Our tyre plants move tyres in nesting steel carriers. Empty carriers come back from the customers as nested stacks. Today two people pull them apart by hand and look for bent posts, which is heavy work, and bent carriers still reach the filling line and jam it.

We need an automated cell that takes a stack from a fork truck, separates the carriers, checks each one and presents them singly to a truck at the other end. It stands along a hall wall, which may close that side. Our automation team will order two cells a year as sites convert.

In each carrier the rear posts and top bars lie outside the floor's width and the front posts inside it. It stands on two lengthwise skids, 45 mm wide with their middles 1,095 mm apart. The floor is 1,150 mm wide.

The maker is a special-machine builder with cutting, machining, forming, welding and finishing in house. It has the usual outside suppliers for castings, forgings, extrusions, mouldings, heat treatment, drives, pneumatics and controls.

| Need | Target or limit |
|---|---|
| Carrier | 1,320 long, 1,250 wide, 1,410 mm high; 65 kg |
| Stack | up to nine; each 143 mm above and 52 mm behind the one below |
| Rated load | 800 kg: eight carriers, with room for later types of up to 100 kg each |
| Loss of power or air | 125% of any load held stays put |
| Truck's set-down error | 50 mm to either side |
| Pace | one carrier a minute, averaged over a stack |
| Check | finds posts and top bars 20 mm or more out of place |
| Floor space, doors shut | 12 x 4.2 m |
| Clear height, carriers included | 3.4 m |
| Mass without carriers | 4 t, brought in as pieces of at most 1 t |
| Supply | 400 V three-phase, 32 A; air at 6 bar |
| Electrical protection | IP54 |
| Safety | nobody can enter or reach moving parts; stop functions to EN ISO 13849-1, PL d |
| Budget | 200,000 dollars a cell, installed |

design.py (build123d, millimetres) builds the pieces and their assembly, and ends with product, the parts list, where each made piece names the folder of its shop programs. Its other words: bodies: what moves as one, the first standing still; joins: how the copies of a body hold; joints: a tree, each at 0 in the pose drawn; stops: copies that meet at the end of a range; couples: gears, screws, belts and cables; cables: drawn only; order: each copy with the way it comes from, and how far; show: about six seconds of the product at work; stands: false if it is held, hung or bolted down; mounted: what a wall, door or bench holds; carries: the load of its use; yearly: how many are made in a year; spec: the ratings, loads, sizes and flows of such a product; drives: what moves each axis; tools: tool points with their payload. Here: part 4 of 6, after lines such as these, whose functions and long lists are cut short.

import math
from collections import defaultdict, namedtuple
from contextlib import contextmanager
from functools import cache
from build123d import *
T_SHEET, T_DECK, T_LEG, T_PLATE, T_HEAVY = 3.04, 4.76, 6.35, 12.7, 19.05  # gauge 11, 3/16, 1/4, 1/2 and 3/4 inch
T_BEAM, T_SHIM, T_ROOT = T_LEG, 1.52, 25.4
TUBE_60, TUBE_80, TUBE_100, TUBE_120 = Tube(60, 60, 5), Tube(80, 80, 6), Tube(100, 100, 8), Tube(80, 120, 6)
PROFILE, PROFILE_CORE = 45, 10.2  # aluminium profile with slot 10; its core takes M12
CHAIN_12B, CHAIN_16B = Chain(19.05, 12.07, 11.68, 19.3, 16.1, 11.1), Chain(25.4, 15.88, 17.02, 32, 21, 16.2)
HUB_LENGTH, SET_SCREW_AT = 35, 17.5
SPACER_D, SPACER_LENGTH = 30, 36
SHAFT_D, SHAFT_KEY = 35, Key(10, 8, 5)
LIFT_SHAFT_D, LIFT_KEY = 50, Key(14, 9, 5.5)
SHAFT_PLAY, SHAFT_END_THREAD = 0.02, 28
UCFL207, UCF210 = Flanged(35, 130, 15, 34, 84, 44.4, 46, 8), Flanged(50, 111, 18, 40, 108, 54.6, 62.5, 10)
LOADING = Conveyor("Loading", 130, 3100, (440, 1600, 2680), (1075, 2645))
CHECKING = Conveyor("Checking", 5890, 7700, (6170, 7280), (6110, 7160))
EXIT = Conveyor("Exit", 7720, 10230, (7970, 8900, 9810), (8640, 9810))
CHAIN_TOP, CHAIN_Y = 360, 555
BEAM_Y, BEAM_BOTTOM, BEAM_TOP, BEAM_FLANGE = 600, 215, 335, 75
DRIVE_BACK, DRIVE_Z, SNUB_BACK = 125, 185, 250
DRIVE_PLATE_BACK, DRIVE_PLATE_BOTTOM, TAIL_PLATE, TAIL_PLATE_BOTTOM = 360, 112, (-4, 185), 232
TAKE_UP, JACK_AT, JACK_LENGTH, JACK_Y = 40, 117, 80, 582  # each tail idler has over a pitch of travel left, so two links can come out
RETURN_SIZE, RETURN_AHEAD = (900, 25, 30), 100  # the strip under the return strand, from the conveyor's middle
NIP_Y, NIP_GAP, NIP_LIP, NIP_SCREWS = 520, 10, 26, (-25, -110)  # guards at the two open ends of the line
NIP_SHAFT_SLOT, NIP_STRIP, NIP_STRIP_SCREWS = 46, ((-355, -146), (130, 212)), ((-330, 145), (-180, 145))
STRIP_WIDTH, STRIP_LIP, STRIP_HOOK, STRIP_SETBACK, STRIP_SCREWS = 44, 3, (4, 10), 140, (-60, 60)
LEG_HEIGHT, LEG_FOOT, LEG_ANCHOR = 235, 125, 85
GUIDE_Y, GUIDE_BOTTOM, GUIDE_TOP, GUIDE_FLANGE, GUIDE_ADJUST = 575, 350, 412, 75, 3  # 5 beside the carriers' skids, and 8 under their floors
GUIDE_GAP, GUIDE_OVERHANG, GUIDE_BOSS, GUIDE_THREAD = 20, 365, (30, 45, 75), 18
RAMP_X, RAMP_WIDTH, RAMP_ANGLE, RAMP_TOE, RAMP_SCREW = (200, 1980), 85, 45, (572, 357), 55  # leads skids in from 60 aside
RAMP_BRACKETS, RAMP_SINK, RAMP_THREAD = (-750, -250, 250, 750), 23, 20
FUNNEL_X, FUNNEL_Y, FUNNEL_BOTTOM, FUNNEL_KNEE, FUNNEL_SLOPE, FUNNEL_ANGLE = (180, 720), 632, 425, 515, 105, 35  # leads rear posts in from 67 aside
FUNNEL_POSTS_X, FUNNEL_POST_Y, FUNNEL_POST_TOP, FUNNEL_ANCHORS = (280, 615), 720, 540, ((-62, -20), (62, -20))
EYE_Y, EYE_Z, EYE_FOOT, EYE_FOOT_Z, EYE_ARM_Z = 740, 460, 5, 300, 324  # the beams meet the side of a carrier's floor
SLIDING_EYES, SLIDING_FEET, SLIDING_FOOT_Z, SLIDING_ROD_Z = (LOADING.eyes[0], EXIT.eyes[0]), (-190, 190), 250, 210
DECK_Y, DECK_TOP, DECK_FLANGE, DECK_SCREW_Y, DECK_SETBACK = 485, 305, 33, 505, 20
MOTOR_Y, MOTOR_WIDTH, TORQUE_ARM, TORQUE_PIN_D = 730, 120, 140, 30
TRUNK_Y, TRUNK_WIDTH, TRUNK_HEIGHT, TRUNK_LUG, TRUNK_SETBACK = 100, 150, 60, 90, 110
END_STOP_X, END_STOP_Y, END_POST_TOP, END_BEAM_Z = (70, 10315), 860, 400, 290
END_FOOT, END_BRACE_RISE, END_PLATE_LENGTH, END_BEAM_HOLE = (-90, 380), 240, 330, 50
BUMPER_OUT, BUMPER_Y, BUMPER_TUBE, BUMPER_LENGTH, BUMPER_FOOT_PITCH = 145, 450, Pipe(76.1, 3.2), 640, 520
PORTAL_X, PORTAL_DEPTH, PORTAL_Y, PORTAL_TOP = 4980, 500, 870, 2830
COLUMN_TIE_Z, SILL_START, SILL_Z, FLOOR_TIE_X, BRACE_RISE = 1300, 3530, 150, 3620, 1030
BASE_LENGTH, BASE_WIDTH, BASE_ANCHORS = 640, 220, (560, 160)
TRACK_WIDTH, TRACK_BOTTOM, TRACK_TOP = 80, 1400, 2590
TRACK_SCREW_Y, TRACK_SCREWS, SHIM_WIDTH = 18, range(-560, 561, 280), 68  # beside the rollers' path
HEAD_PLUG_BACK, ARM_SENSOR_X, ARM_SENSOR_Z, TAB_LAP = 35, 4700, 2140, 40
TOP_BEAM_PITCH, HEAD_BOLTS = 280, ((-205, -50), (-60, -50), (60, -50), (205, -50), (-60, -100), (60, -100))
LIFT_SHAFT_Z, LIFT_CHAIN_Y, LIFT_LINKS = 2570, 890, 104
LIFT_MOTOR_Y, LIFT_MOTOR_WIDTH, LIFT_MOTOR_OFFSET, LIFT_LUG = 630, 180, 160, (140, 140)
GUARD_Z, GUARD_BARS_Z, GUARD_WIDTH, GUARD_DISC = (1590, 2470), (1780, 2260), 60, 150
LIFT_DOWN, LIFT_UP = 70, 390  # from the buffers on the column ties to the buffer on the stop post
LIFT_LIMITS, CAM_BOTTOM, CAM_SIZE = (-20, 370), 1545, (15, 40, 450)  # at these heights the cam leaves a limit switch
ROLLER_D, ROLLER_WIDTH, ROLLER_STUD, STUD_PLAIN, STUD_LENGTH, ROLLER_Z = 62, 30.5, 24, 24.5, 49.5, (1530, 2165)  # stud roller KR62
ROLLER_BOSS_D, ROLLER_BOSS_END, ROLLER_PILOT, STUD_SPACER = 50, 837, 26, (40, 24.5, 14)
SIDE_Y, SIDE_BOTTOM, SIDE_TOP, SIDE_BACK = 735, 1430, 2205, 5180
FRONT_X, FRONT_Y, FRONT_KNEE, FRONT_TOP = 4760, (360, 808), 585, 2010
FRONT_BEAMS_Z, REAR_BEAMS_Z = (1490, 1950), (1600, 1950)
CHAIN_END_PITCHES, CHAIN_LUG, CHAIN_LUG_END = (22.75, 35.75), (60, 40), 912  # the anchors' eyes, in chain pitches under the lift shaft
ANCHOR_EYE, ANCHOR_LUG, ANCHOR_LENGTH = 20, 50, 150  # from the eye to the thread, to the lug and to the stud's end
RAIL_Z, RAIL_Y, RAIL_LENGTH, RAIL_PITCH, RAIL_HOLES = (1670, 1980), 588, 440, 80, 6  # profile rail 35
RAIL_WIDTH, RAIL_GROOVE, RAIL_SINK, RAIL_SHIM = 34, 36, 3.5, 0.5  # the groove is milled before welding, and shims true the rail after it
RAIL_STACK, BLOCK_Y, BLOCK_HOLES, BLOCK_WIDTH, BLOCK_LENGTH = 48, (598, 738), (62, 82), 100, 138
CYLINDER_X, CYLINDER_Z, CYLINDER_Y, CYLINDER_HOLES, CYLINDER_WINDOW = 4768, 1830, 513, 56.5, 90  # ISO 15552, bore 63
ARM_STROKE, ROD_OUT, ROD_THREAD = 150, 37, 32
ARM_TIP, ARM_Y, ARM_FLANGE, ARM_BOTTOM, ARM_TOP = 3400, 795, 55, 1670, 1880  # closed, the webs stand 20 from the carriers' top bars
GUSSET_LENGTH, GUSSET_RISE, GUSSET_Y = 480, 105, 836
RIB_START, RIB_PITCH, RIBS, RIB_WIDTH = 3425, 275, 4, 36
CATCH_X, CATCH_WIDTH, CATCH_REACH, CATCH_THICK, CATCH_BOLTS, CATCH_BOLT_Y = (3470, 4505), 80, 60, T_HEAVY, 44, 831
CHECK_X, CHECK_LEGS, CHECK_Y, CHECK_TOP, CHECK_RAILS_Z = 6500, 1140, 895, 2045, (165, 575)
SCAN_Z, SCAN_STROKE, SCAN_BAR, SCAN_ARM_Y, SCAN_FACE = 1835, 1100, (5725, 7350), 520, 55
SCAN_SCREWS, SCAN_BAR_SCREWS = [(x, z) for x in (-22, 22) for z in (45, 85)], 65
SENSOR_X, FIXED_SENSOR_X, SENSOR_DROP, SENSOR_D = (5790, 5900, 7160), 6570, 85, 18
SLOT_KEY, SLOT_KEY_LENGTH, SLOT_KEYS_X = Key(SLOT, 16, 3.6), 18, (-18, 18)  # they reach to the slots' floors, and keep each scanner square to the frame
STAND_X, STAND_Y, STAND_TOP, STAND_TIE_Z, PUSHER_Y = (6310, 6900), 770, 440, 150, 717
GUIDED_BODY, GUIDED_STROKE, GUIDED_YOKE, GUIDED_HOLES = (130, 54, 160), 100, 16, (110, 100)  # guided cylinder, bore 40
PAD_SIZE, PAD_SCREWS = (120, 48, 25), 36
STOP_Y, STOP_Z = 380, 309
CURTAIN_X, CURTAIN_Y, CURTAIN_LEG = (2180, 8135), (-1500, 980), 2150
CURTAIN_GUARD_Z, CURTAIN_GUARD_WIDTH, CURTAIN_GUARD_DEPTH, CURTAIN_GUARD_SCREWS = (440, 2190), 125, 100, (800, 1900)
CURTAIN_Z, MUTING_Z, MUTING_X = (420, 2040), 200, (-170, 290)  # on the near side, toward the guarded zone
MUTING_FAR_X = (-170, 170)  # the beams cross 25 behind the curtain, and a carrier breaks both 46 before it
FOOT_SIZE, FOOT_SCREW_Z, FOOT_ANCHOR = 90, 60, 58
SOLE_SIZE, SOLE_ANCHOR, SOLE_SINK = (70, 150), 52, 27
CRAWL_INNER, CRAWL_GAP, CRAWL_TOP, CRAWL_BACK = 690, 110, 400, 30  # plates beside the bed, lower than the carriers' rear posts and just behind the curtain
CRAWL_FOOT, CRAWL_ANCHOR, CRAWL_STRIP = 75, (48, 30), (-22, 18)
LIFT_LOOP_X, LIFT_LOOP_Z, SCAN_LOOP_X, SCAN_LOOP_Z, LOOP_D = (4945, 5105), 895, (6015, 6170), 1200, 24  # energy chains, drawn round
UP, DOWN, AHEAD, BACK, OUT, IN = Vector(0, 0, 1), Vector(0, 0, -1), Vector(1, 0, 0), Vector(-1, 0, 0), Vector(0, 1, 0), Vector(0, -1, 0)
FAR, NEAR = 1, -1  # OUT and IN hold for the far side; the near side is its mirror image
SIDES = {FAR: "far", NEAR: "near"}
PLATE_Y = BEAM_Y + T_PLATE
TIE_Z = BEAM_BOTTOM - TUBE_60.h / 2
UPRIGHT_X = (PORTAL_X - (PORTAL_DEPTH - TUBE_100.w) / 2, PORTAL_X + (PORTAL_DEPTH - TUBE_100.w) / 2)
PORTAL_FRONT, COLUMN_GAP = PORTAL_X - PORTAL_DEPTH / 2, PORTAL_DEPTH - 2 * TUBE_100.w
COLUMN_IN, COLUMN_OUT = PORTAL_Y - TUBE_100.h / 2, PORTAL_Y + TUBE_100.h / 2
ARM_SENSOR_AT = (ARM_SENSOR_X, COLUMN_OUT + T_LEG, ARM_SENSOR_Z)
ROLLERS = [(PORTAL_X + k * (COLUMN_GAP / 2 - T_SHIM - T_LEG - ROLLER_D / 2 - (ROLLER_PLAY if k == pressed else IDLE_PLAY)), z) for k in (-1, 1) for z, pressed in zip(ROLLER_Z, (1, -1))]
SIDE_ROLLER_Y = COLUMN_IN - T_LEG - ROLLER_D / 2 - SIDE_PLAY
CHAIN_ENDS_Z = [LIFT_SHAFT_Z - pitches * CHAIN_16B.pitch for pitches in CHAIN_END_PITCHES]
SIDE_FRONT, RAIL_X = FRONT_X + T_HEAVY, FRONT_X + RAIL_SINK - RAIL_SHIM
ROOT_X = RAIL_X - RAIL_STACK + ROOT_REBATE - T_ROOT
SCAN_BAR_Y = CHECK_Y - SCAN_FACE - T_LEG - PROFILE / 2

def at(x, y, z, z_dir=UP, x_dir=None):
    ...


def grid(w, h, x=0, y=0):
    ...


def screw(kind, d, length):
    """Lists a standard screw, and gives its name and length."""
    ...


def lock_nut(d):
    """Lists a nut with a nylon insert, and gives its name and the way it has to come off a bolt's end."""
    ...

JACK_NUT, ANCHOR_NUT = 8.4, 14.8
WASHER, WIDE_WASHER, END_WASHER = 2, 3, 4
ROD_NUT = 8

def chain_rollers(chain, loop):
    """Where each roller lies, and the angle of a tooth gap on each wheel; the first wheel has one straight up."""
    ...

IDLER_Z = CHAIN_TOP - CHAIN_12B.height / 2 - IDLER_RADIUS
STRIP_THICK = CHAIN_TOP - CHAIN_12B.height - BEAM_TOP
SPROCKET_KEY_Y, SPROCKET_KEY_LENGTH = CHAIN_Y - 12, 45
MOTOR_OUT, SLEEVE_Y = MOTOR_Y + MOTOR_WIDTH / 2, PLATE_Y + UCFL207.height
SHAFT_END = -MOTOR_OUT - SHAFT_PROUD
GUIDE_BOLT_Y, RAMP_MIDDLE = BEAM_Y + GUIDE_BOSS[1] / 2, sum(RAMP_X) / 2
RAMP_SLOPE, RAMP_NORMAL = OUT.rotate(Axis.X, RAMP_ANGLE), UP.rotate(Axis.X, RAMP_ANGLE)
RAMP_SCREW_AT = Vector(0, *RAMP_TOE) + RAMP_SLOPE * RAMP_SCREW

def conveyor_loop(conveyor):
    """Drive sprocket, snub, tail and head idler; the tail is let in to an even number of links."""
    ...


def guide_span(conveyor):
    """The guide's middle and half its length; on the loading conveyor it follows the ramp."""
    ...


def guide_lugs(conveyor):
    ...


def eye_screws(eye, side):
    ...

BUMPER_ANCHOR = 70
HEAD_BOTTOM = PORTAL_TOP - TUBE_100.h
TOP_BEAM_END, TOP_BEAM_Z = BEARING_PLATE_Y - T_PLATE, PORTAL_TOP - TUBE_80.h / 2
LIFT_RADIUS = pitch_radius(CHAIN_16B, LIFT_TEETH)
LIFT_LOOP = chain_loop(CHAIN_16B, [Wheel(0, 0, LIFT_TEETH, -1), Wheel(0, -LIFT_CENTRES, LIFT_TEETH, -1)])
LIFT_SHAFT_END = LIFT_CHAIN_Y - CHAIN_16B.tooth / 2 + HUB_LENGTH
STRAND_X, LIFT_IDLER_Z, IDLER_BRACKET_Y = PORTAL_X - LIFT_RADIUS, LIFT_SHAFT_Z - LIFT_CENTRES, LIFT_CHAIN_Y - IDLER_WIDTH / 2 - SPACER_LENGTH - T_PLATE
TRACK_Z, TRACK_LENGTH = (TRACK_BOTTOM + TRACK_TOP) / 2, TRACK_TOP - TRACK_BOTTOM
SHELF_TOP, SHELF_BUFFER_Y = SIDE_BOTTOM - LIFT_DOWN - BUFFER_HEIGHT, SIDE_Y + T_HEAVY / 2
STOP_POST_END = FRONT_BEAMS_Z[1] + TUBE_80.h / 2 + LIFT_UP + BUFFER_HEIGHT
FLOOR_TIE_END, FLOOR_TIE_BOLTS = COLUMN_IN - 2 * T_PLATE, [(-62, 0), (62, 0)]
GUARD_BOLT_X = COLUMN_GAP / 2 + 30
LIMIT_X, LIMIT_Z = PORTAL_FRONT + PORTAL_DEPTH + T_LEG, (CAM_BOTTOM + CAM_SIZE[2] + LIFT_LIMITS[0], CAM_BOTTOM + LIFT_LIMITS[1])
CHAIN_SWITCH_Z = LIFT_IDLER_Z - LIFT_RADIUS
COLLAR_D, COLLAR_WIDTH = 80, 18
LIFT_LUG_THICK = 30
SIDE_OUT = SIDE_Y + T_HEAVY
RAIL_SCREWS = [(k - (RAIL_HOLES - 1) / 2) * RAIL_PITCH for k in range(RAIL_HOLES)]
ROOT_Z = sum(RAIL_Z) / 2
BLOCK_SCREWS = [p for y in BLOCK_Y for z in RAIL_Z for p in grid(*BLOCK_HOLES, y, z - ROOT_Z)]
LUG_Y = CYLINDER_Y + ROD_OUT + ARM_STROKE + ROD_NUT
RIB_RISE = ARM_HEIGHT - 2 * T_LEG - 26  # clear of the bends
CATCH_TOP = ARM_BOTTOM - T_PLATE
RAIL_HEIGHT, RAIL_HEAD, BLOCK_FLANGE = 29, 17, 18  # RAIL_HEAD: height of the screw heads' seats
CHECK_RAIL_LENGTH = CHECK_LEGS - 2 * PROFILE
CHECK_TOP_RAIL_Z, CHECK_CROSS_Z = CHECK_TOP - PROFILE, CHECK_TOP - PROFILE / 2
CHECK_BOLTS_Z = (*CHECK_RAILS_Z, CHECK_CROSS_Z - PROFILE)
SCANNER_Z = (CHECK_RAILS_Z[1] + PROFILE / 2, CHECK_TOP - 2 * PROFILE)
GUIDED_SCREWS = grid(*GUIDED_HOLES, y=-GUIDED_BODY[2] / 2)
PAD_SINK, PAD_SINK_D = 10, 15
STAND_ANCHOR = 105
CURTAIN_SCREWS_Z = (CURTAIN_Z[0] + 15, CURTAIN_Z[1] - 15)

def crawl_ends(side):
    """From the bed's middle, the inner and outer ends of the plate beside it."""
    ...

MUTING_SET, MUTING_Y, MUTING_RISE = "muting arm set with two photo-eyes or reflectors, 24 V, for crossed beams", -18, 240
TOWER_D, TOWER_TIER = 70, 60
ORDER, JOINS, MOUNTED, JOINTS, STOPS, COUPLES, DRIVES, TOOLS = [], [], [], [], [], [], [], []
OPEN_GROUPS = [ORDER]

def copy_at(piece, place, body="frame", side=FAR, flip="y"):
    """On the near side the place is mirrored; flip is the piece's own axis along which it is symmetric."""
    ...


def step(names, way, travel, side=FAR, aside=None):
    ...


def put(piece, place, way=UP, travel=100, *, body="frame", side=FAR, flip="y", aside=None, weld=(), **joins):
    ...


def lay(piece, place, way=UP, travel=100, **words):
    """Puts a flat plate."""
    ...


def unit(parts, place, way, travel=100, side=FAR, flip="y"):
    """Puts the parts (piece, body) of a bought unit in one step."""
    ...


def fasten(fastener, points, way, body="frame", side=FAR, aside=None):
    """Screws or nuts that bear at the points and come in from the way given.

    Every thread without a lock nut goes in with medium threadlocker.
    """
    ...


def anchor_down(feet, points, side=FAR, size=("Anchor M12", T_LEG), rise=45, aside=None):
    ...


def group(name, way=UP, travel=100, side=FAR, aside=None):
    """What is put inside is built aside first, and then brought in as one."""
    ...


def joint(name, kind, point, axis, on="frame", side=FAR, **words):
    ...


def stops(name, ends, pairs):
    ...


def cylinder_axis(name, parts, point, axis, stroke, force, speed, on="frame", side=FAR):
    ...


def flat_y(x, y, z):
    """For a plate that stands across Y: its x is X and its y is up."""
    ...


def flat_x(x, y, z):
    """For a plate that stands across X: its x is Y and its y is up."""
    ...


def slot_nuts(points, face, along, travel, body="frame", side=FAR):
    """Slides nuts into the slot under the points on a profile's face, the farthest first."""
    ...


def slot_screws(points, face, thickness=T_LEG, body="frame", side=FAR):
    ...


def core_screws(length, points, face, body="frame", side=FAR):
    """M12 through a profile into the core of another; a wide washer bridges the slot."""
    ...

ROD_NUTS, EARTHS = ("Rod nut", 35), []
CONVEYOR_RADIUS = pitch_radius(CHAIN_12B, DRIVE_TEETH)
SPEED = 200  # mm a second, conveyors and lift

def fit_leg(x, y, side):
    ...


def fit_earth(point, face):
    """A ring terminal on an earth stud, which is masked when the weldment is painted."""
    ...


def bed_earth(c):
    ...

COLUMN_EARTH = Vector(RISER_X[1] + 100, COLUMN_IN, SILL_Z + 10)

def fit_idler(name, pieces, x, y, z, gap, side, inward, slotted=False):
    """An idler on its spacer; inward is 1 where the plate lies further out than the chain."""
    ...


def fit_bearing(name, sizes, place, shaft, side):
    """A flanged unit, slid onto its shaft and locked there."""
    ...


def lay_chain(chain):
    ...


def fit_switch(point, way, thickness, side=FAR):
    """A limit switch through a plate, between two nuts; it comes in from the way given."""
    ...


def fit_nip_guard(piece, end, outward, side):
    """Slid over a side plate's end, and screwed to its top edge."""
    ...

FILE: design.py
def fit_guides(c, side):
    """The guards at the line's open ends, and what steers and watches the carriers."""
    if c is EXIT:
        fit_nip_guard("Head guard", c.end, AHEAD, side)
        lay("Head guard strip", flat_y(c.end, NIP_Y - T_SHEET / 2, 0), IN, side=side)
        fasten(screw("Button screw", 5, 10), [(c.end + x, NIP_Y - T_SHEET, z) for x, z in NIP_STRIP_SCREWS], IN, side=side)
    if c is LOADING:
        fit_nip_guard("Tail guard", c.start + TAIL_PLATE[0], BACK, side)
        middle = Vector(RAMP_MIDDLE, *RAMP_TOE) + RAMP_SLOPE * RAMP_WIDTH / 2 - RAMP_NORMAL * T_PLATE / 2
        put("Loading ramp", at(*middle, RAMP_NORMAL), RAMP_NORMAL, side=side, flip="x")
        head = RAMP_SCREW_AT - RAMP_NORMAL * (RAMP_SINK - 2.24 * 10) / 2
        fasten(screw("Countersunk screw", 10, 30), [head + AHEAD * (RAMP_MIDDLE + x) for x in RAMP_BRACKETS], RAMP_NORMAL, side=side)
    middle = guide_span(c)[0]
    put(f"{c.name} guide", at(middle, GUIDE_Y, 0), side=side, flip="x")
    fasten(("Leg bolt", 20), [(middle + x, GUIDE_BOLT_Y, GUIDE_BOTTOM + T_BEAM) for x in guide_lugs(c)], UP, side=side)
    for eye in c.eyes:
        pieces = {FAR: "Reflector", NEAR: "Sliding photo eye"} if eye in SLIDING_EYES else {FAR: "Photo eye", NEAR: "Reflector"}
        put(pieces[side], at(eye, BEAM_Y, 0), OUT, side=side, flip="x")
        fasten(screw("Button screw", 6, 12), [(x, BEAM_Y + EYE_FOOT, z) for x, z in eye_screws(eye, side)], OUT, side=side)


def fit_guided(name, place, axis, side):
    """A guided cylinder, screwed to its seat through its thickness, with a pad on its yoke."""
    frame = Plane(place)
    parts = unit([("Guided cylinder", "frame"), ("Guided yoke", name)], place, frame.y_dir, side=side, flip="x")
    fasten(screw("Cap screw", 8, 65), [frame.from_local_coords((x, GUIDED_BODY[1] / 2, z)) for x, z in GUIDED_SCREWS], frame.y_dir, side=side)
    put("Pad", place * Pos(0, 0, GUIDED_YOKE), axis, body=name, side=side)
    fasten(screw("Cap screw", 8, 25), [frame.from_local_coords((k * PAD_SCREWS, 0, GUIDED_YOKE + PAD_SIZE[2] - PAD_SINK)) for k in (-1, 1)], axis, name, side)
    cylinder_axis(name, parts, frame.origin, axis, GUIDED_STROKE, 754, 100, side=side)


STOP_SEAT_X = CHECKING.ties[-1] - TUBE_60.w / 2


def weld_bed(c):
    middle = (c.start + c.end) / 2
    tail = c.start + conveyor_loop(c).wheels[2].x
    with group(f"{c.name} bed"):
        beams = {side: copy_at(f"{c.name} beam {SIDES[side]}", Pos(c.start, 0, 0)) for side in SIDES}
        step([beams[FAR]], UP, 100)
        ties = [put("Conveyor tie", at(x, -BEAM_Y, TIE_Z, OUT, BACK), DOWN, weld=[beams[FAR]]) for x in c.ties]
        step([beams[NEAR]], UP, 100)
        JOINS.extend([beams[NEAR], tie, "weld"] for tie in ties)
        for side, beam in beams.items():
            y = BEAM_Y + T_PLATE / 2
            for x, tie in zip(c.ties, ties):
                lay("Leg hanger", flat_y(x, y, 0), OUT, side=side, weld=[beam, tie])
            drive = lay("Drive plate", flat_y(c.end, y, 0), OUT, side=side, weld=[beam])
            end = lay("Tail plate", flat_y(c.start, y, 0), OUT, side=side, weld=[beam])
            lay("Jack block", flat_x(c.start + JACK_AT + T_PLATE / 2, JACK_Y, IDLER_Z), IN, side=side, weld=[end])
            for x in guide_lugs(c):
                put("Guide boss", at(guide_span(c)[0] + x, GUIDE_BOLT_Y, GUIDE_BOTTOM - GUIDE_BOSS[2]), OUT, side=side, weld=[beam])
            for x in RAMP_BRACKETS if c is LOADING else ():
                lay("Ramp bracket", flat_x(RAMP_MIDDLE + x, 0, 0), OUT, side=side, weld=[beam])
            if side == NEAR:
                put("Torque pin", at(c.end - DRIVE_BACK + TORQUE_ARM, -PLATE_Y, DRIVE_Z, IN), IN, weld=[drive])
        put("Earth stud", at(*bed_earth(c), BACK), BACK, weld=ties[:1])
        if c is CHECKING:
            for side in SIDES:
                lay("Cylinder seat", flat_x(STOP_SEAT_X - T_PLATE / 2, STOP_Y, STOP_Z), BACK, side=side, weld=[ties[-1]])
    return middle, tail


def build_conveyor(c):
    shaft, x, loop = f"{c.name.lower()} conveyor", c.end - DRIVE_BACK, conveyor_loop(c)
    gaps, legs, sprockets = chain_rollers(CHAIN_12B, loop)[1], {}, {}
    with group(f"{c.name} conveyor", UP, 3000):
        middle, tail = weld_bed(c)
        fit_earth(bed_earth(c), BACK)
        with group(f"{c.name} shaft", DOWN, 150):
            put("Drive shaft", at(x, 0, DRIVE_Z, UP, OUT), body=shaft)
            for side in SIDES:
                put("Sprocket key", at(x, SPROCKET_KEY_Y, DRIVE_Z + SHAFT_D / 2 - SHAFT_KEY.depth, UP, OUT), body=shaft, side=side)
                sprockets[side] = put("Drive sprocket", at(x, CHAIN_Y, DRIVE_Z, IN, UP), OUT, 300, body=shaft, side=side)
                fasten(screw("Set screw", 8, 16), [(x, CHAIN_Y - SET_SCREW_AT, DRIVE_Z + SHAFT_D / 2 + SHAFT_KEY.h - SHAFT_KEY.depth + 16)], UP, shaft, side)
        for side in SIDES:
            legs[side] = [fit_leg(tie, PLATE_Y, side) for tie in c.ties]
            fit_bearing("Shaft", UCFL207, at(x, PLATE_Y, DRIVE_Z, OUT, BACK), shaft, side)
            ears = [x + k * UCFL207.pitch / 2 for k in (-1, 1)]
            step([copy_at(lock_nut(14)[0], at(u, BEAM_Y, DRIVE_Z, IN), side=side) for u in ears], DOWN, 100)
            fasten(screw("Bolt", 14, 50), [(u, PLATE_Y + UCFL207.flange, DRIVE_Z) for u in ears], OUT, side=side)
            idlers = {}
            for role, wheel, gap in zip(("snub", "tail", "head"), loop.wheels[1:], gaps[1:]):
                name = f"{c.name.lower()} {role} idler {SIDES[side]}"
                idlers[name] = wheel, fit_idler(name, ("Idler sprocket", "Idler bearing ring"), c.start + wheel.x, CHAIN_Y, wheel.y, gap, side, 1, role == "tail")
            with group(f"{c.name} jack {SIDES[side]}", AHEAD, 100, side, aside=IN * 100):
                put(screw("Bolt", 10, JACK_LENGTH)[0], at(tail + SPACER_D / 2 + JACK_LENGTH, JACK_Y, IDLER_Z, AHEAD), side=side)
                put("Jack nut", at(c.start + JACK_AT + T_PLATE, JACK_Y, IDLER_Z, AHEAD), BACK, JACK_LENGTH, side=side)
            put("Return strip", at(middle + RETURN_AHEAD, CHAIN_Y, BEAM_BOTTOM + T_BEAM + RETURN_SIZE[2] / 2), IN, 60, side=side, aside=UP * 200)
            fasten(screw("Button screw", 6, 25), [(middle + RETURN_AHEAD + u, CHAIN_Y, BEAM_BOTTOM) for u in STRIP_SCREWS], DOWN, side=side)
            put(f"{c.name} wear strip", at(middle, CHAIN_Y, BEAM_TOP), IN, side=side, flip="x")
            fasten(screw("Countersunk screw", 5, 16), [(middle + u, CHAIN_Y, BEAM_TOP + STRIP_THICK - 0.4) for u in STRIP_SCREWS], UP, side=side)
            chain = copy_at(f"{c.name} chain", flat_y(c.start, side * CHAIN_Y, 0))
            lay_chain(chain)
            COUPLES.extend({"follows": name, "drive": shaft, "between": [copy, sprockets[side]], "belt": chain, "crossed": wheel.hand > 0} for name, (wheel, copy) in idlers.items())
            fit_guides(c, side)
        put(f"{c.name} trunking", Pos(c.start, TRUNK_Y, BEAM_BOTTOM))
        fasten(screw("Button screw", 5, 10), [(tie, TRUNK_Y + TRUNK_LUG, BEAM_BOTTOM + 3) for tie in c.ties], UP)
        if c in (LOADING, EXIT):
            put(f"{c.name} deck", Pos(c.start, 0, 0), UP, 400)
            fasten(screw("Button screw", 5, 10), [(tie, side * DECK_SCREW_Y, BEAM_BOTTOM + T_DECK) for tie in c.ties for side in SIDES], UP)
        for gate in [u for u in CURTAIN_X if c.start < u < c.end]:
            put("Crawl strip", at(gate, 0, BEAM_BOTTOM, UP, IN), DOWN, 150)
            fasten(screw("Button screw", 6, 12), [(gate, side * CHAIN_Y, BEAM_BOTTOM - T_SHEET) for side in SIDES], DOWN)
        for side in SIDES if c is CHECKING else ():
            fit_guided(f"stop {SIDES[side]}", at(STOP_SEAT_X - T_PLATE - GUIDED_BODY[1] / 2, STOP_Y, STOP_Z, UP, OUT), UP, side)
    for side in SIDES:
        anchor_down(legs[side], [(tie, PLATE_Y + LEG_ANCHOR) for tie in c.ties], side)
    put("Gearmotor sleeve", at(x, -SLEEVE_Y, DRIVE_Z, IN), IN, 200, body=shaft)
    put("Gearmotor key", at(x, -MOTOR_Y, DRIVE_Z + SHAFT_D / 2 - SHAFT_KEY.depth, UP, OUT), body=shaft)
    motor = [copy_at("Conveyor gearmotor", flat_y(x, -MOTOR_Y, DRIVE_Z)), copy_at("Conveyor gearmotor output", at(x, -MOTOR_Y, DRIVE_Z, IN, UP), shaft)]
    step(motor, IN, 200)
    fasten(("End washer", 20), [(x, SHAFT_END, DRIVE_Z)], IN, shaft)
    fasten(screw("Bolt", 12, 30), [(x, SHAFT_END - END_WASHER, DRIVE_Z)], IN, shaft)
    fasten(screw("Bolt", 12, 30), [(x + TORQUE_ARM, -MOTOR_OUT - 8, DRIVE_Z)], IN)
    joint(shaft, "hinge", (x, 0, DRIVE_Z), OUT)
    DRIVES.append({"joint": shaft, "by": motor, "rated": 200, "peak": 300, "speed": round(math.degrees(SPEED / CONVEYOR_RADIUS))})


def build_column(side):
    """Gives the lower buffer."""
    with group(f"column {SIDES[side]}", OUT, 600, side):
        with group(f"column weldment {SIDES[side]}"):
            base = lay("Column base", at(PORTAL_X, PORTAL_Y, T_HEAVY / 2), side=side)
            uprights = [put("Upright", at(x, PORTAL_Y, T_HEAVY, UP, inward), side=side, weld=[base]) for x, inward in zip(UPRIGHT_X, (AHEAD, BACK))]
            tie = put("Column tie", at(PORTAL_X - COLUMN_GAP / 2, PORTAL_Y, COLUMN_TIE_Z, AHEAD, DOWN), OUT, 150, side=side, weld=uprights)
            head = put("Column head", at(PORTAL_FRONT, PORTAL_Y, HEAD_BOTTOM + TUBE_100.h / 2, AHEAD, DOWN), side=side, weld=uprights)
            sill = put("Sill", at(SILL_START, PORTAL_Y, SILL_Z, AHEAD, DOWN), BACK, side=side, weld=uprights[:1])
            put("Brace", at(PORTAL_FRONT - BRACE_RISE, PORTAL_Y, SILL_Z + TUBE_100.h / 2, AHEAD + UP, AHEAD + DOWN), BACK + UP, side=side, weld=[sill, uprights[0]])
            for x, z, way, on in ((PORTAL_FRONT, PORTAL_TOP - TUBE_100.h / 2, BACK, head), (PORTAL_FRONT + PORTAL_DEPTH, PORTAL_TOP - TUBE_100.h / 2, AHEAD, head), (SILL_START, SILL_Z, BACK, sill)):
                lay("Cap 100", flat_x(x + way.X * T_SHEET / 2, PORTAL_Y, z), way, side=side, weld=[on])
            lay("Side track", flat_y(PORTAL_FRONT + TRACK_WIDTH / 2, COLUMN_IN - T_LEG / 2, TRACK_Z), IN, side=side, weld=uprights[:1])
            lay("Bearing plate", flat_y(PORTAL_X, COLUMN_IN - T_HEAVY / 2, PORTAL_TOP), IN, side=side, weld=[head, *uprights])
            lay("Idler bracket", flat_y(PORTAL_X, IDLER_BRACKET_Y + T_PLATE / 2, 0), OUT, side=side, weld=[tie])
            lay("Buffer shelf", at(PORTAL_X, SHELF_BUFFER_Y, SHELF_TOP - T_HEAVY / 2), IN, side=side, weld=[tie])
            lay("Sill pad", flat_y(FLOOR_TIE_X, COLUMN_IN - T_PLATE / 2, SILL_Z), IN, side=side, weld=[sill])
            lay("Leg hanger", flat_y(FLOOR_TIE_X, COLUMN_OUT + T_PLATE / 2, 0), OUT, side=side, weld=[sill])
            if side == FAR:
                put("Earth stud", at(*COLUMN_EARTH, IN), IN, weld=[sill])
                lay("Switch bracket", flat_x(LIMIT_X - T_LEG / 2, SHELF_BUFFER_Y, sum(LIMIT_Z) / 2), AHEAD, weld=uprights[1:])
                lay("Sensor tab", flat_y(*(Vector(ARM_SENSOR_AT) + IN * T_LEG / 2)), BACK, weld=uprights[:1])
        for way in (BACK, AHEAD):
            face = PORTAL_X - way.X * COLUMN_GAP / 2
            lay("Track shim", flat_x(face + way.X * T_SHIM / 2, PORTAL_Y, TRACK_Z), OUT, side=side)
            lay("Roller track", flat_x(face + way.X * (T_SHIM + T_LEG / 2), PORTAL_Y, TRACK_Z), OUT, side=side)
            fasten(screw("Button screw", 8, 16), [(face + way.X * (T_SHIM + T_LEG), PORTAL_Y + TRACK_SCREW_Y, TRACK_Z + z) for z in TRACK_SCREWS], way, side=side)
        fasten(screw("Bolt", 12, 25), [(PORTAL_X + k * (PORTAL_DEPTH / 2 - HEAD_PLUG_BACK), PORTAL_Y, PORTAL_TOP) for k in (-1, 1)], UP, side=side)
        fit_switch(Vector(PORTAL_X, IDLER_BRACKET_Y, CHAIN_SWITCH_Z), IN, T_PLATE, side)
        if side == FAR:
            fit_earth(COLUMN_EARTH, IN)
            for z in LIMIT_Z:
                fit_switch(Vector(LIMIT_X, SHELF_BUFFER_Y, z), AHEAD, T_LEG)
            fasten(("Ultrasonic sensor", 30), [ARM_SENSOR_AT], OUT)  # sees the far arm at its working height
        leg = fit_leg(FLOOR_TIE_X, COLUMN_OUT + T_PLATE, side)
        buffer = put("Buffer", at(PORTAL_X, SHELF_BUFFER_Y, SHELF_TOP), side=side)
    anchor_down([base], grid(*BASE_ANCHORS, PORTAL_X, PORTAL_Y), side, ("Anchor M16", T_HEAVY))
    anchor_down([leg], [(FLOOR_TIE_X, COLUMN_OUT + T_PLATE + LEG_ANCHOR)], side)
    return buffer


def build_floor_tie():
    with group("floor tie", IN, 100):
        tie = put("Floor tie", at(FLOOR_TIE_X, -FLOOR_TIE_END, SILL_Z, OUT))
        for side in SIDES:
            lay("Floor tie flange", flat_y(FLOOR_TIE_X, FLOOR_TIE_END + T_PLATE / 2, SILL_Z), OUT, side=side, weld=[tie])


def bolt_floor_tie(side):
    fasten(screw("Bolt", 12, 25), [(FLOOR_TIE_X + x, FLOOR_TIE_END, SILL_Z) for x, _ in FLOOR_TIE_BOLTS], IN, side=side)


def fit_chain_anchor(z, way, side):
    """The chain leaves it the way given; a full nut carries, and a lock nut keeps it."""
    eye, beyond = Vector(STRAND_X, LIFT_CHAIN_Y, z), ANCHOR_LENGTH - ANCHOR_LUG - CHAIN_LUG[1]
    with group(f"chain anchor {SIDES[side]} {z:.0f}", way, ANCHOR_LENGTH - ANCHOR_LUG + 5, side):
        anchor = put("Chain anchor", at(*eye, way), body="lift", side=side)
        put("Chain anchor nut", at(*(eye - way * ANCHOR_LUG), way), -way, ANCHOR_LENGTH, body="lift", side=side)
    fasten(("Chain anchor nut", beyond), [eye - way * (ANCHOR_LENGTH - beyond)], -way, "lift", side, OUT * 100)
    fasten((lock_nut(16)[0], beyond - ANCHOR_NUT), [eye - way * (ANCHOR_LENGTH - beyond + ANCHOR_NUT)], -way, "lift", side, OUT * 100)
    return anchor


def build_carriage():
    """Gives the side plates, the upper chain anchors and the beam that meets the stop post."""
    cheeks, anchors = {}, {}
    with group("carriage", IN, 300):
        with group("carriage weldment"):
            cheeks[FAR] = lay("Carriage side", flat_y(PORTAL_X, SIDE_Y + T_HEAVY / 2, 0), body="lift")
            spots = [(SIDE_FRONT + TUBE_80.w / 2, z) for z in FRONT_BEAMS_Z] + [(SIDE_BACK - TUBE_80.w / 2 - 8, z) for z in REAR_BEAMS_Z]
            beams = [put("Carriage beam", at(x, -SIDE_Y, z, OUT, DOWN), IN, body="lift", weld=[cheeks[FAR]]) for x, z in spots]
            cheeks[NEAR] = lay("Carriage side", flat_y(PORTAL_X, SIDE_Y + T_HEAVY / 2, 0), OUT, body="lift", side=NEAR, weld=beams)
            for side in SIDES:
                words = dict(body="lift", side=side)
                rib = lay("Cylinder bracket", flat_y(CYLINDER_X, CYLINDER_Y + T_PLATE / 2, CYLINDER_Z), BACK, 200, weld=beams[:2], **words)
                lay(f"Carriage front {SIDES[side]}", flat_x(FRONT_X + T_HEAVY / 2, 0, 0), BACK, weld=[cheeks[side], *beams[:2], rib], **words)
                for x, z in ROLLERS:
                    put("Roller boss", at(x, SIDE_OUT, z, OUT), OUT, weld=[cheeks[side]], **words)
                for z, way in zip(CHAIN_ENDS_Z, (1, -1)):
                    put("Chain lug", at(STRAND_X, SIDE_OUT, z - way * (ANCHOR_LUG + CHAIN_LUG[1] / 2), OUT), OUT, weld=[cheeks[side]], **words)
            put("Switch cam", at(SIDE_BACK + CAM_SIZE[0] / 2, SHELF_BUFFER_Y, CAM_BOTTOM), AHEAD, body="lift", weld=[cheeks[FAR]])
        for side in SIDES:
            anchors[side], _ = [fit_chain_anchor(z, way, side) for z, way in zip(CHAIN_ENDS_Z, (UP, DOWN))]
            rollers = [(Vector(x, ROLLER_BOSS_END, z), OUT) for x, z in ROLLERS] + [(Vector(FRONT_X, SIDE_ROLLER_Y, z), BACK) for z in ROLLER_Z]
            for k, (point, way) in enumerate(rollers, 1):
                name = f"roller {SIDES[side]} {k}"
                unit([("Roller stud", "lift"), ("Roller", name)], at(*point, way), way, STUD_LENGTH + 5, side)
                joint(name, "hinge", point + way * ROLLER_WIDTH / 2, way, "lift", side)
            for z in ROLLER_Z:
                for piece, x in (("Stud spacer", SIDE_FRONT), ("Stud nut", SIDE_FRONT + STUD_SPACER[2])):
                    fasten((piece, FRONT_X + STUD_LENGTH - x), [(x, SIDE_ROLLER_Y, z)], AHEAD, "lift", side, OUT * 100)
            build_arm(side)
    return cheeks, anchors, beams[1]


def build_arm(side):
    arm = f"arm {SIDES[side]}"
    words, z = dict(body=arm, side=side), (ARM_BOTTOM + ARM_TOP) / 2
    for rail_z in RAIL_Z:
        step([copy_at("Rail shim", flat_x(RAIL_X + RAIL_SHIM / 2, RAIL_Y + y, rail_z), "lift", side) for y in RAIL_SCREWS], BACK, 20)
        put("Arm rail", at(RAIL_X, RAIL_Y, rail_z, BACK), BACK, body="lift", side=side)
        fasten(screw("Cap screw", 8, 30), [(RAIL_X - RAIL_HEAD, RAIL_Y + y, rail_z) for y in RAIL_SCREWS], BACK, "lift", side)
        for y in BLOCK_Y[::-1]:
            put("Rail block", at(RAIL_X, y, rail_z, BACK), IN, RAIL_LENGTH + 20, **words)
    with group(f"{arm} cylinder", IN, 230, side):
        cylinder = unit([("Arm cylinder", "lift"), ("Arm cylinder rod", arm)], at(CYLINDER_X, CYLINDER_Y, CYLINDER_Z, OUT), IN, side=side)
        for y in (LUG_Y - ROD_NUT, LUG_Y + T_PLATE):
            fasten(ROD_NUTS, [(CYLINDER_X, y, CYLINDER_Z)], OUT, arm, side)
    fasten(screw("Cap screw", 8, 25), [(x, CYLINDER_Y + T_PLATE, z) for x, z in grid(CYLINDER_HOLES, CYLINDER_HOLES, CYLINDER_X, CYLINDER_Z)], OUT, "lift", side)
    with group(arm, BACK):
        root = put("Arm root", flat_x(ROOT_X + T_ROOT / 2, 0, ROOT_Z), **words)
        channel = put("Arm channel", at(ARM_TIP, ARM_Y, z), BACK, flip="z", weld=[root], **words)
        lay("Arm tip", flat_x(ARM_TIP - T_LEG / 2, ARM_Y + ARM_FLANGE / 2, z), BACK, weld=[channel], **words)
        for k in range(RIBS):
            along = Vector(RIB_PITCH, 0, RIB_RISE * (-1) ** k).normalized()
            lay("Arm rib", at(RIB_START + (k + 0.5) * RIB_PITCH, ARM_Y + T_LEG + RIB_WIDTH / 2, z, along.cross(OUT), along), OUT, weld=[channel], **words)
        gusset = lay("Arm gusset", flat_y(ROOT_X, GUSSET_Y, ARM_TOP), weld=[channel, root], **words)
        along, normal = Vector(GUSSET_LENGTH, 0, GUSSET_RISE).normalized(), Vector(-GUSSET_RISE, 0, GUSSET_LENGTH).normalized()
        lay("Arm strap", at(*(Vector(ROOT_X - GUSSET_LENGTH / 2, ARM_Y + ARM_FLANGE / 2, ARM_TOP + GUSSET_RISE / 2) + normal * T_LEG / 2), normal, along), weld=[gusset, root, channel], **words)
        lay("Arm lug", flat_y(CYLINDER_X, LUG_Y + T_PLATE / 2, CYLINDER_Z), AHEAD, weld=[root], **words)
        for x in CATCH_X:
            lay("Catch pad", at(x, CATCH_BOLT_Y, ARM_BOTTOM - T_PLATE / 2), DOWN, weld=[channel], **words)
    fasten(screw("Cap screw", 10, 40), [(ROOT_X, y, ROOT_Z + z) for y, z in BLOCK_SCREWS], BACK, arm, side, IN * 300)
    for x in CATCH_X:
        catch = put("Catch", at(x, CATCH_BOLT_Y, CATCH_TOP), DOWN, flip="x", **words)
        fasten(screw("Bolt", 10, 30), [(x + k * CATCH_BOLTS / 2, CATCH_BOLT_Y, CATCH_TOP - CATCH_THICK) for k in (-1, 1)], DOWN, arm, side)
    cylinder_axis(arm, cylinder, (CYLINDER_X, CYLINDER_Y, CYLINDER_Z), IN, ARM_STROKE, 1682, 100, "lift", side)
    TOOLS.append({"on": catch, "at": [sum(CATCH_X) / 2, side * (ARM_Y - CATCH_REACH / 2), CATCH_TOP], "payload_kg": 400})


def build_lift(cheeks, anchors, top_beam, buffers):
    front, rear = PORTAL_X - TOP_BEAM_PITCH / 2, PORTAL_X + TOP_BEAM_PITCH / 2
    lug = Vector(PORTAL_X + LIFT_LUG[0], LIFT_MOTOR_Y - LIFT_LUG_THICK / 2, LIFT_SHAFT_Z + LIFT_LUG[1])
    with group("head", UP, 500):
        with group("head weldment"):
            flange = lay("Top beam flange", flat_y(PORTAL_X, TOP_BEAM_END + T_PLATE / 2, PORTAL_TOP))
            beams = [put("Top beam", at(x, -TOP_BEAM_END, TOP_BEAM_Z, OUT, DOWN), IN, weld=[flange]) for x in (front, rear)]
            lay("Top beam flange", flat_y(PORTAL_X, TOP_BEAM_END + T_PLATE / 2, PORTAL_TOP), OUT, side=NEAR, weld=beams)
            post = put("Stop post", at(front, 0, STOP_POST_END + T_HEAVY), DOWN, weld=beams[:1])
            lay("Stop post cap", at(front, 0, STOP_POST_END + T_HEAVY / 2), DOWN, weld=[post])
            lay("Torque lug", flat_y(*(lug + IN * T_PLATE / 2)), DOWN, weld=beams[1:])
        upper = put("Buffer", at(front, 0, STOP_POST_END, DOWN), DOWN)
    for side in SIDES:  # shims under the flanges set the side rollers' play
        fasten(screw("Bolt", 12, 30), [(PORTAL_X + x, TOP_BEAM_END, PORTAL_TOP + z) for x, z in HEAD_BOLTS], IN, side=side)
    motor = [copy_at("Lift gearmotor", flat_y(PORTAL_X, LIFT_MOTOR_Y, LIFT_SHAFT_Z)), copy_at("Lift gearmotor output", at(PORTAL_X, LIFT_MOTOR_Y, LIFT_SHAFT_Z, IN, UP), "lift shaft")]
    OPEN_GROUPS[-1].append({"put": motor, "path": [[0, 0, -100], [600, 0, 0]]})
    fasten(screw("Bolt", 16, 65), [lug + IN * T_PLATE], IN)
    fasten(lock_nut(16), [lug + OUT * LIFT_LUG_THICK], OUT)
    key_z, sprockets = LIFT_SHAFT_Z + LIFT_SHAFT_D / 2 - LIFT_KEY.depth, {}
    put("Lift gearmotor key", at(PORTAL_X, LIFT_MOTOR_Y, key_z, UP, OUT), IN, LIFT_MOTOR_WIDTH + 10, body="lift shaft")
    collars = [(Vector(PORTAL_X, LIFT_MOTOR_Y, LIFT_SHAFT_Z) + way * LIFT_MOTOR_WIDTH / 2, way) for way in (IN, OUT)]
    for point, way in collars:
        put("Set collar", at(*point, way, DOWN), DOWN, body="lift shaft")
    put("Lift shaft", at(PORTAL_X, 0, LIFT_SHAFT_Z, UP, OUT), IN, 2 * LIFT_SHAFT_END, body="lift shaft")
    fasten(screw("Set screw", 10, 16), [point + way * COLLAR_WIDTH / 2 + DOWN * ((LIFT_SHAFT_D - SHAFT_PLAY) / 2 + 16) for point, way in collars], DOWN, "lift shaft")
    gaps = chain_rollers(CHAIN_16B, LIFT_LOOP)[1]
    for side in SIDES:
        fit_bearing("Lift", UCF210, at(PORTAL_X, COLUMN_IN, LIFT_SHAFT_Z, OUT), "lift shaft", side)
        fasten(screw("Bolt", 14, 35), [(x, COLUMN_IN + UCF210.flange, z) for x, z in grid(UCF210.pitch, UCF210.pitch, PORTAL_X, LIFT_SHAFT_Z)], OUT, side=side)
        put("Lift sprocket key", at(PORTAL_X, LIFT_SHAFT_END - HUB_LENGTH / 2, key_z, UP, OUT), OUT, body="lift shaft", side=side)
        sprockets[side] = put("Lift sprocket", at(PORTAL_X, LIFT_CHAIN_Y, LIFT_SHAFT_Z, OUT, UP), OUT, body="lift shaft", side=side)
        fasten(screw("Set screw", 8, 16), [(PORTAL_X, LIFT_CHAIN_Y + SET_SCREW_AT, key_z + LIFT_KEY.h + 16)], UP, "lift shaft", side)
        name = f"lift idler {SIDES[side]}"
        wheel = fit_idler(name, ("Lift idler sprocket", "Lift idler bearing ring"), PORTAL_X, LIFT_CHAIN_Y, LIFT_IDLER_Z, gaps[1], side, -1)
        chain = copy_at("Lift chain", flat_y(PORTAL_X, side * LIFT_CHAIN_Y, LIFT_SHAFT_Z))
        lay_chain(chain)
        COUPLES.append({"follows": name, "drive": "lift shaft", "between": [wheel, sprockets[side]], "belt": chain})
        with group(f"chain guard {SIDES[side]}", OUT, 100, side):
            guard = put("Chain guard", at(PORTAL_X + LIFT_RADIUS, COLUMN_OUT, GUARD_Z[0]), side=side, flip="x")
            for z in GUARD_BARS_Z:
                lay("Guard bar", flat_y(PORTAL_X, COLUMN_OUT + T_LEG / 2, z), OUT, side=side, weld=[guard])
            lay("Guard disc", flat_y(PORTAL_X, COLUMN_OUT + T_LEG / 2, LIFT_SHAFT_Z), OUT, side=side, weld=[guard])
        fasten(screw("Button screw", 8, 16), [(PORTAL_X + k * GUARD_BOLT_X, COLUMN_OUT + T_LEG, z) for k in (-1, 1) for z in GUARD_BARS_Z], OUT, side=side)
        if side == FAR:  # the shaft drives the carriage by both chains
            COUPLES.insert(0, {"follows": "lift shaft", "drive": "lift", "ratio": math.degrees(1 / LIFT_RADIUS), "between": [sprockets[side], anchors[side]], "belt": chain})
    joint("lift", "slide", (PORTAL_X, 0, CHAIN_ENDS_Z[0]), UP, range=[-LIFT_DOWN, LIFT_UP])
    joint("lift shaft", "hinge", (PORTAL_X, 0, LIFT_SHAFT_Z), OUT)
    stops("lift", (-LIFT_DOWN, LIFT_UP), ((cheeks[FAR], buffers[FAR]), (top_beam, upper)))
    DRIVES.append({"joint": "lift", "by": motor, "rated": round(0.95 * 980_000 / LIFT_RADIUS, -2), "peak": round(0.95 * 1_470_000 / LIFT_RADIUS, -2), "speed": SPEED, "brake": True})


def build_stand(x):
    with group(f"centring stand {x}"):
        tie, feet = put("Stand tie", at(x, TUBE_80.h / 2 - STAND_Y, STAND_TIE_Z, OUT, DOWN)), {}
        for side in SIDES:
            post = put("Stand post", at(x, STAND_Y, T_LEG), OUT, side=side, weld=[tie])
            feet[side] = lay("Stand foot", at(x, STAND_Y, T_LEG / 2), DOWN, side=side, weld=[post])
            lay("Cylinder seat", at(x, PUSHER_Y, STAND_TOP - T_PLATE / 2, UP, BACK), side=side, weld=[post])
    for side in SIDES:
        anchor_down([feet[side]], [(x, STAND_Y + STAND_ANCHOR)], side)


def fit_sensor(point, face, upward, body, side):
    """A bracket on a profile's face, with its sensor looking out of that face."""
    way = UP * upward
    lay("Sensor bracket", at(*(point + face * T_LEG / 2), face, way.cross(face)), face, body=body, side=side)
    slot_screws([point], face, body=body, side=side)
    fasten(("Ultrasonic sensor", 30), [point + way * SENSOR_DROP], -face, body, side)


def fit_foot(x, y, way, side=FAR):
    """An angle on the face of a standing profile; gives it and its anchor's place."""
    point = Vector(x, y, FOOT_SCREW_Z)
    slot_nuts([point], way, DOWN, 100, side=side)
    foot = put("Foot angle", at(x, y, 0, UP, way.cross(UP)), way, side=side, flip="x")
    slot_screws([point], way, side=side)
    return foot, (x + way.X * FOOT_ANCHOR, y + way.Y * FOOT_ANCHOR)


def fit_sole(x, y, side=FAR):
    """A plate under a standing profile; gives it and its anchors' places."""
    sole = put("Sole plate", at(x, y, T_PLATE / 2, DOWN), DOWN, side=side)
    fasten(screw("Countersunk screw", 12, 40), [(x, y, (SOLE_SINK - 2.24 * 12) / 2)], DOWN, side=side)
    return [sole], [(x, y + k * SOLE_ANCHOR) for k in (-1, 1)]


SOLE_ANCHORS = ("Long anchor M12", T_PLATE)

def build_check_frame():
    ends, feet = [(CHECK_X - CHECK_LEGS / 2, BACK), (CHECK_X + CHECK_LEGS / 2, AHEAD)], defaultdict(list)
    start, inner = CHECK_X - CHECK_RAIL_LENGTH / 2, CHECK_Y - PROFILE / 2
    for side in SIDES:
        scanner = f"scanner {SIDES[side]}"
        with group(f"checking side {SIDES[side]}", OUT, 300, side):
            put("Frame rail", at(start, CHECK_Y, CHECK_RAILS_Z[1], AHEAD, UP), side=side)
            fixed = Vector(FIXED_SENSOR_X, inner, CHECK_RAILS_Z[1])
            slot_nuts([fixed], IN, BACK, CHECK_RAIL_LENGTH / 2, side=side)
            fit_sensor(fixed, IN, -1, "frame", side)
            with group(f"{scanner} cylinder"):
                parts = unit([("Scanner cylinder", "frame"), ("Scanner slide", scanner)], at(CHECK_X, CHECK_Y, 0), UP, side=side, flip="x")
                for z, way in zip(SCANNER_Z, (DOWN, UP)):
                    for x in SLOT_KEYS_X:
                        put("Slot key", at(CHECK_X + x, CHECK_Y, z - way.Z * SLOT_KEY.depth, way), way, 20, side=side)
            core_screws(70, [(CHECK_X, CHECK_Y, SCANNER_Z[0] - PROFILE)], DOWN, side=side)
            put("Frame top rail", at(start, CHECK_Y, CHECK_TOP_RAIL_Z, AHEAD, DOWN), side=side)
            core_screws(110, [(CHECK_X, CHECK_Y, CHECK_TOP)], UP, side=side)
            for k, (x, way) in enumerate(ends):
                put("Frame leg", at(x, CHECK_Y, 0, UP, -way), way, side=side)
                if not k:
                    put("Frame rail", at(start, CHECK_Y, CHECK_RAILS_Z[0], AHEAD, UP), AHEAD, side=side)
                core_screws(120, [(x + way.X * PROFILE, CHECK_Y, z) for z in CHECK_RAILS_Z], way, side=side)
                if not k:
                    spot = Vector(x + PROFILE / 2, inner, SCAN_LOOP_Z + 55)
                    slot_nuts([spot], IN, UP, CHECK_TOP, side=side)
                    lay("Energy chain bracket", flat_y(*(spot + IN * T_LEG / 2)), IN, side=side)
                    slot_screws([spot], IN, side=side)
                feet[side].append(fit_foot(x + way.X * PROFILE / 2, CHECK_Y + PROFILE / 2, OUT, side))
            with group(scanner, IN, 100, side):
                put("Sensor bar", at(SCAN_BAR[0], SCAN_BAR_Y, SCAN_Z, AHEAD, IN), body=scanner, side=side)
                spots = [Vector(x, SCAN_BAR_Y - PROFILE / 2, SCAN_Z) for x in SENSOR_X]
                holds = [Vector(CHECK_X + k * SCAN_BAR_SCREWS, SCAN_BAR_Y + PROFILE / 2, SCAN_Z) for k in (-1, 1)]
                slot_nuts(spots, IN, BACK, SCAN_BAR[1] - SCAN_BAR[0], scanner, side)
                holds.append(Vector(SCAN_LOOP_X[1], SCAN_BAR_Y + PROFILE / 2, SCAN_Z))
                slot_nuts(holds, OUT, BACK, SCAN_BAR[1] - SCAN_BAR[0], scanner, side)
                lay("Scanner plate", flat_y(CHECK_X, CHECK_Y - SCAN_FACE - T_LEG / 2, SCAN_Z), OUT, body=scanner, side=side)
                lay("Energy chain bracket", at(*(holds[-1] + OUT * T_LEG / 2), OUT, DOWN), OUT, body=scanner, side=side)
                slot_screws(holds, OUT, body=scanner, side=side)
                x = SCAN_BAR[1] - PROFILE / 2
                put("Sensor arm", at(x, SCAN_BAR_Y - PROFILE / 2, SCAN_Z, IN), IN, body=scanner, side=side)
                core_screws(70, [(x, SCAN_BAR_Y + PROFILE / 2, SCAN_Z)], OUT, scanner, side)
                tip = Vector(x - PROFILE / 2, SCAN_ARM_Y + 25, SCAN_Z)
                slot_nuts([tip], BACK, IN, 100, scanner, side)
                fit_sensor(tip, BACK, 1, scanner, side)
                for spot in spots:
                    fit_sensor(spot, IN, -1, scanner, side)
            fasten(screw("Button screw", 8, 20), [(CHECK_X + u, CHECK_Y - SCAN_FACE - T_LEG, SCAN_Z + z) for u, z in SCAN_SCREWS], IN, scanner, side)
        anchor_down(*zip(*feet[side]), side)
        cylinder_axis(scanner, parts, (CHECK_X, CHECK_Y, SCAN_Z), DOWN, SCAN_STROKE, 483, 300, side=side)
    for x, way in ends:
        face = x + way.X * PROFILE
        with group(f"cross rail {x:.0f}"):
            put("Frame cross rail", at(face - way.X * PROFILE / 2, -inner, CHECK_CROSS_Z, OUT))
            for side in SIDES:
                slot_nuts([(face, CHECK_Y - 80, CHECK_CROSS_Z)], way, OUT, 100, side=side)
        for side in SIDES:
            core_screws(70, [(face - way.X * PROFILE / 2, CHECK_Y + PROFILE / 2, CHECK_CROSS_Z)], OUT, side=side)
            lay("Frame gusset", flat_x(face + way.X * T_LEG / 2, CHECK_Y, CHECK_CROSS_Z), way, side=side)
            slot_screws([(face, CHECK_Y - 80, CHECK_CROSS_Z)], way, side=side)
            fasten(screw("Cap screw", 12, 120), [(face + way.X * T_LEG, CHECK_Y, CHECK_BOLTS_Z[-1])], way, side=side)
            put("Profile cap", at(x, CHECK_Y, CHECK_TOP), side=side, press=[f"Frame leg-{ends.index((x, way)) + (1 if side == FAR else 3)}"])


def build_end_stop(x, inward):
    feet = {}
    with group(f"end stop {x}", UP, 500):
        beam = put("End stop beam", at(x, TUBE_80.w / 2 - END_STOP_Y, END_BEAM_Z, OUT))
        for side in SIDES:
            post = put("End stop post", at(x, END_STOP_Y, T_LEG, UP, inward), OUT, side=side, weld=[beam])
            feet[side] = lay("End stop foot", at(x, END_STOP_Y, T_LEG / 2, UP, inward), DOWN, side=side, weld=[post])
            put("End stop brace", at(x + inward.X * (TUBE_80.w / 2 + END_BRACE_RISE), END_STOP_Y, T_LEG, UP - inward, DOWN - inward), UP + inward, side=side, weld=[post, feet[side]])
            lay("Cap 80", at(x, END_STOP_Y, END_POST_TOP + T_SHEET / 2), side=side, weld=[post])
            lay("End stop plate", at(x + inward.X * 22, END_STOP_Y - TUBE_80.w / 2, END_BEAM_Z + TUBE_120.h / 2, BACK, IN), side=side, weld=[beam, post])
    for side in SIDES:
        anchor_down([feet[side]], [(x + inward.X * u, END_STOP_Y) for u in (END_FOOT[0] + 22, END_FOOT[1] - 22)], side)
        axis, spots = Vector(x - inward.X * BUMPER_OUT, BUMPER_Y, T_LEG + BUMPER_TUBE.d / 2), [BUMPER_Y + k * BUMPER_FOOT_PITCH / 2 for k in (-1, 1)]
        with group(f"bumper {x} {SIDES[side]}"):
            rail = put("Bumper tube", at(*axis, OUT, inward), side=side)
            for way in (OUT, IN):
                put("Bumper dome", at(*(axis + way * BUMPER_LENGTH / 2), way), way, side=side, weld=[rail])
            pads = [lay("Bumper foot", at(axis.X, y, T_LEG / 2, UP, inward), DOWN, side=side, weld=[rail]) for y in spots]
        anchor_down(pads, [(axis.X - inward.X * BUMPER_ANCHOR, y) for y in spots], side)


def build_funnel(side):
    """Stands on its own posts, so that the forklift's knocks pass the conveyor by."""
    with group(f"funnel {SIDES[side]}", UP, 700):
        sheet, feet = put("Funnel plate", at(sum(FUNNEL_X) / 2, FUNNEL_Y, 0), side=side, flip="x"), []
        for x in FUNNEL_POSTS_X:
            rib = lay("Funnel rib", flat_x(x, 0, 0), OUT, side=side, weld=[sheet])
            with group(f"funnel post {SIDES[side]} {x}", OUT, 100, side):
                post = put("Funnel post", at(x, FUNNEL_POST_Y, T_PLATE), side=side, weld=[rib])
                lay("Cap 80", at(x, FUNNEL_POST_Y, FUNNEL_POST_TOP + T_SHEET / 2), side=side, weld=[post])
                feet.append(lay("Funnel foot", at(x, FUNNEL_POST_Y, T_PLATE / 2), DOWN, side=side, weld=[post]))
    anchor_down(feet, [(x + u, FUNNEL_POST_Y + v) for x in FUNNEL_POSTS_X for u, v in FUNNEL_ANCHORS], side, SOLE_ANCHORS, aside=OUT * 70)


def build_curtain(x, inward, side):
    """inward is 1 where the guarded zone lies downstream; the two near muting arms are mirror images."""
    y, hand = abs(CURTAIN_Y[side == FAR]), inward * side
    kind, spots = ("far", MUTING_FAR_X) if side == FAR else ("right" if hand > 0 else "left", MUTING_X)
    front, back = y - PROFILE / 2, y + PROFILE / 2
    with group(f"curtain {x} {SIDES[side]}"):
        put("Curtain leg", at(x, y, T_PLATE), side=side)
        bar, guard, arm = [(x, front, z) for z in CURTAIN_SCREWS_Z], [(x, back, z) for z in CURTAIN_GUARD_SCREWS], [(x, front, MUTING_Z - 15)]
        slot_nuts(bar + arm, IN, UP, CURTAIN_LEG, side=side)
        slot_nuts(guard, OUT, UP, CURTAIN_LEG, side=side)
        sole = fit_sole(x, y, side)
        put("Curtain sender" if side == NEAR else "Curtain receiver", at(x, front, 0), IN, side=side, flip="x")
        slot_screws(bar, IN, side=side)
        put("Curtain guard", at(x, back, 0), OUT, 150, side=side, flip="x")
        slot_screws(guard, OUT, T_SHEET, side=side)
        place = at(x, side * front, MUTING_Z, UP, AHEAD * side)
        step([copy_at(f"Muting arm {kind}", place), *(copy_at("Muting sensor", place * Pos(hand * u, MUTING_Y - 12, MUTING_RISE)) for u in spots)], IN, 100, side)
        slot_screws(arm, IN, side=side)
    anchor_down(*sole, side, SOLE_ANCHORS)
    (inner, outer), edge = crawl_ends(side), x + inward * CRAWL_BACK
    barrier = put(f"Crawl guard {SIDES[side]}", at(edge, (inner + outer) / 2, 0, UP, IN * inward), side=side, flip="x")
    anchor_down([barrier], [(edge + inward * CRAWL_ANCHOR[0], v) for v in (inner + CRAWL_ANCHOR[1], outer - CRAWL_ANCHOR[1])], side)


def fit_box(pieces, x, y, z, face):
    """A control box on a post's face."""
    unit([(piece, "frame") for piece in pieces], at(x, y, z, face, UP.cross(face)), face)
    fasten(screw("Button screw", 8, 16), [Vector(x, y, z) + face * 4], face)


def stack_tiers(base, place, rise, tiers, way):
    step([base, *(copy_at(name, place * Pos(0, 0, rise + k * TOWER_TIER)) for k, name in enumerate(tiers))], way, 100)
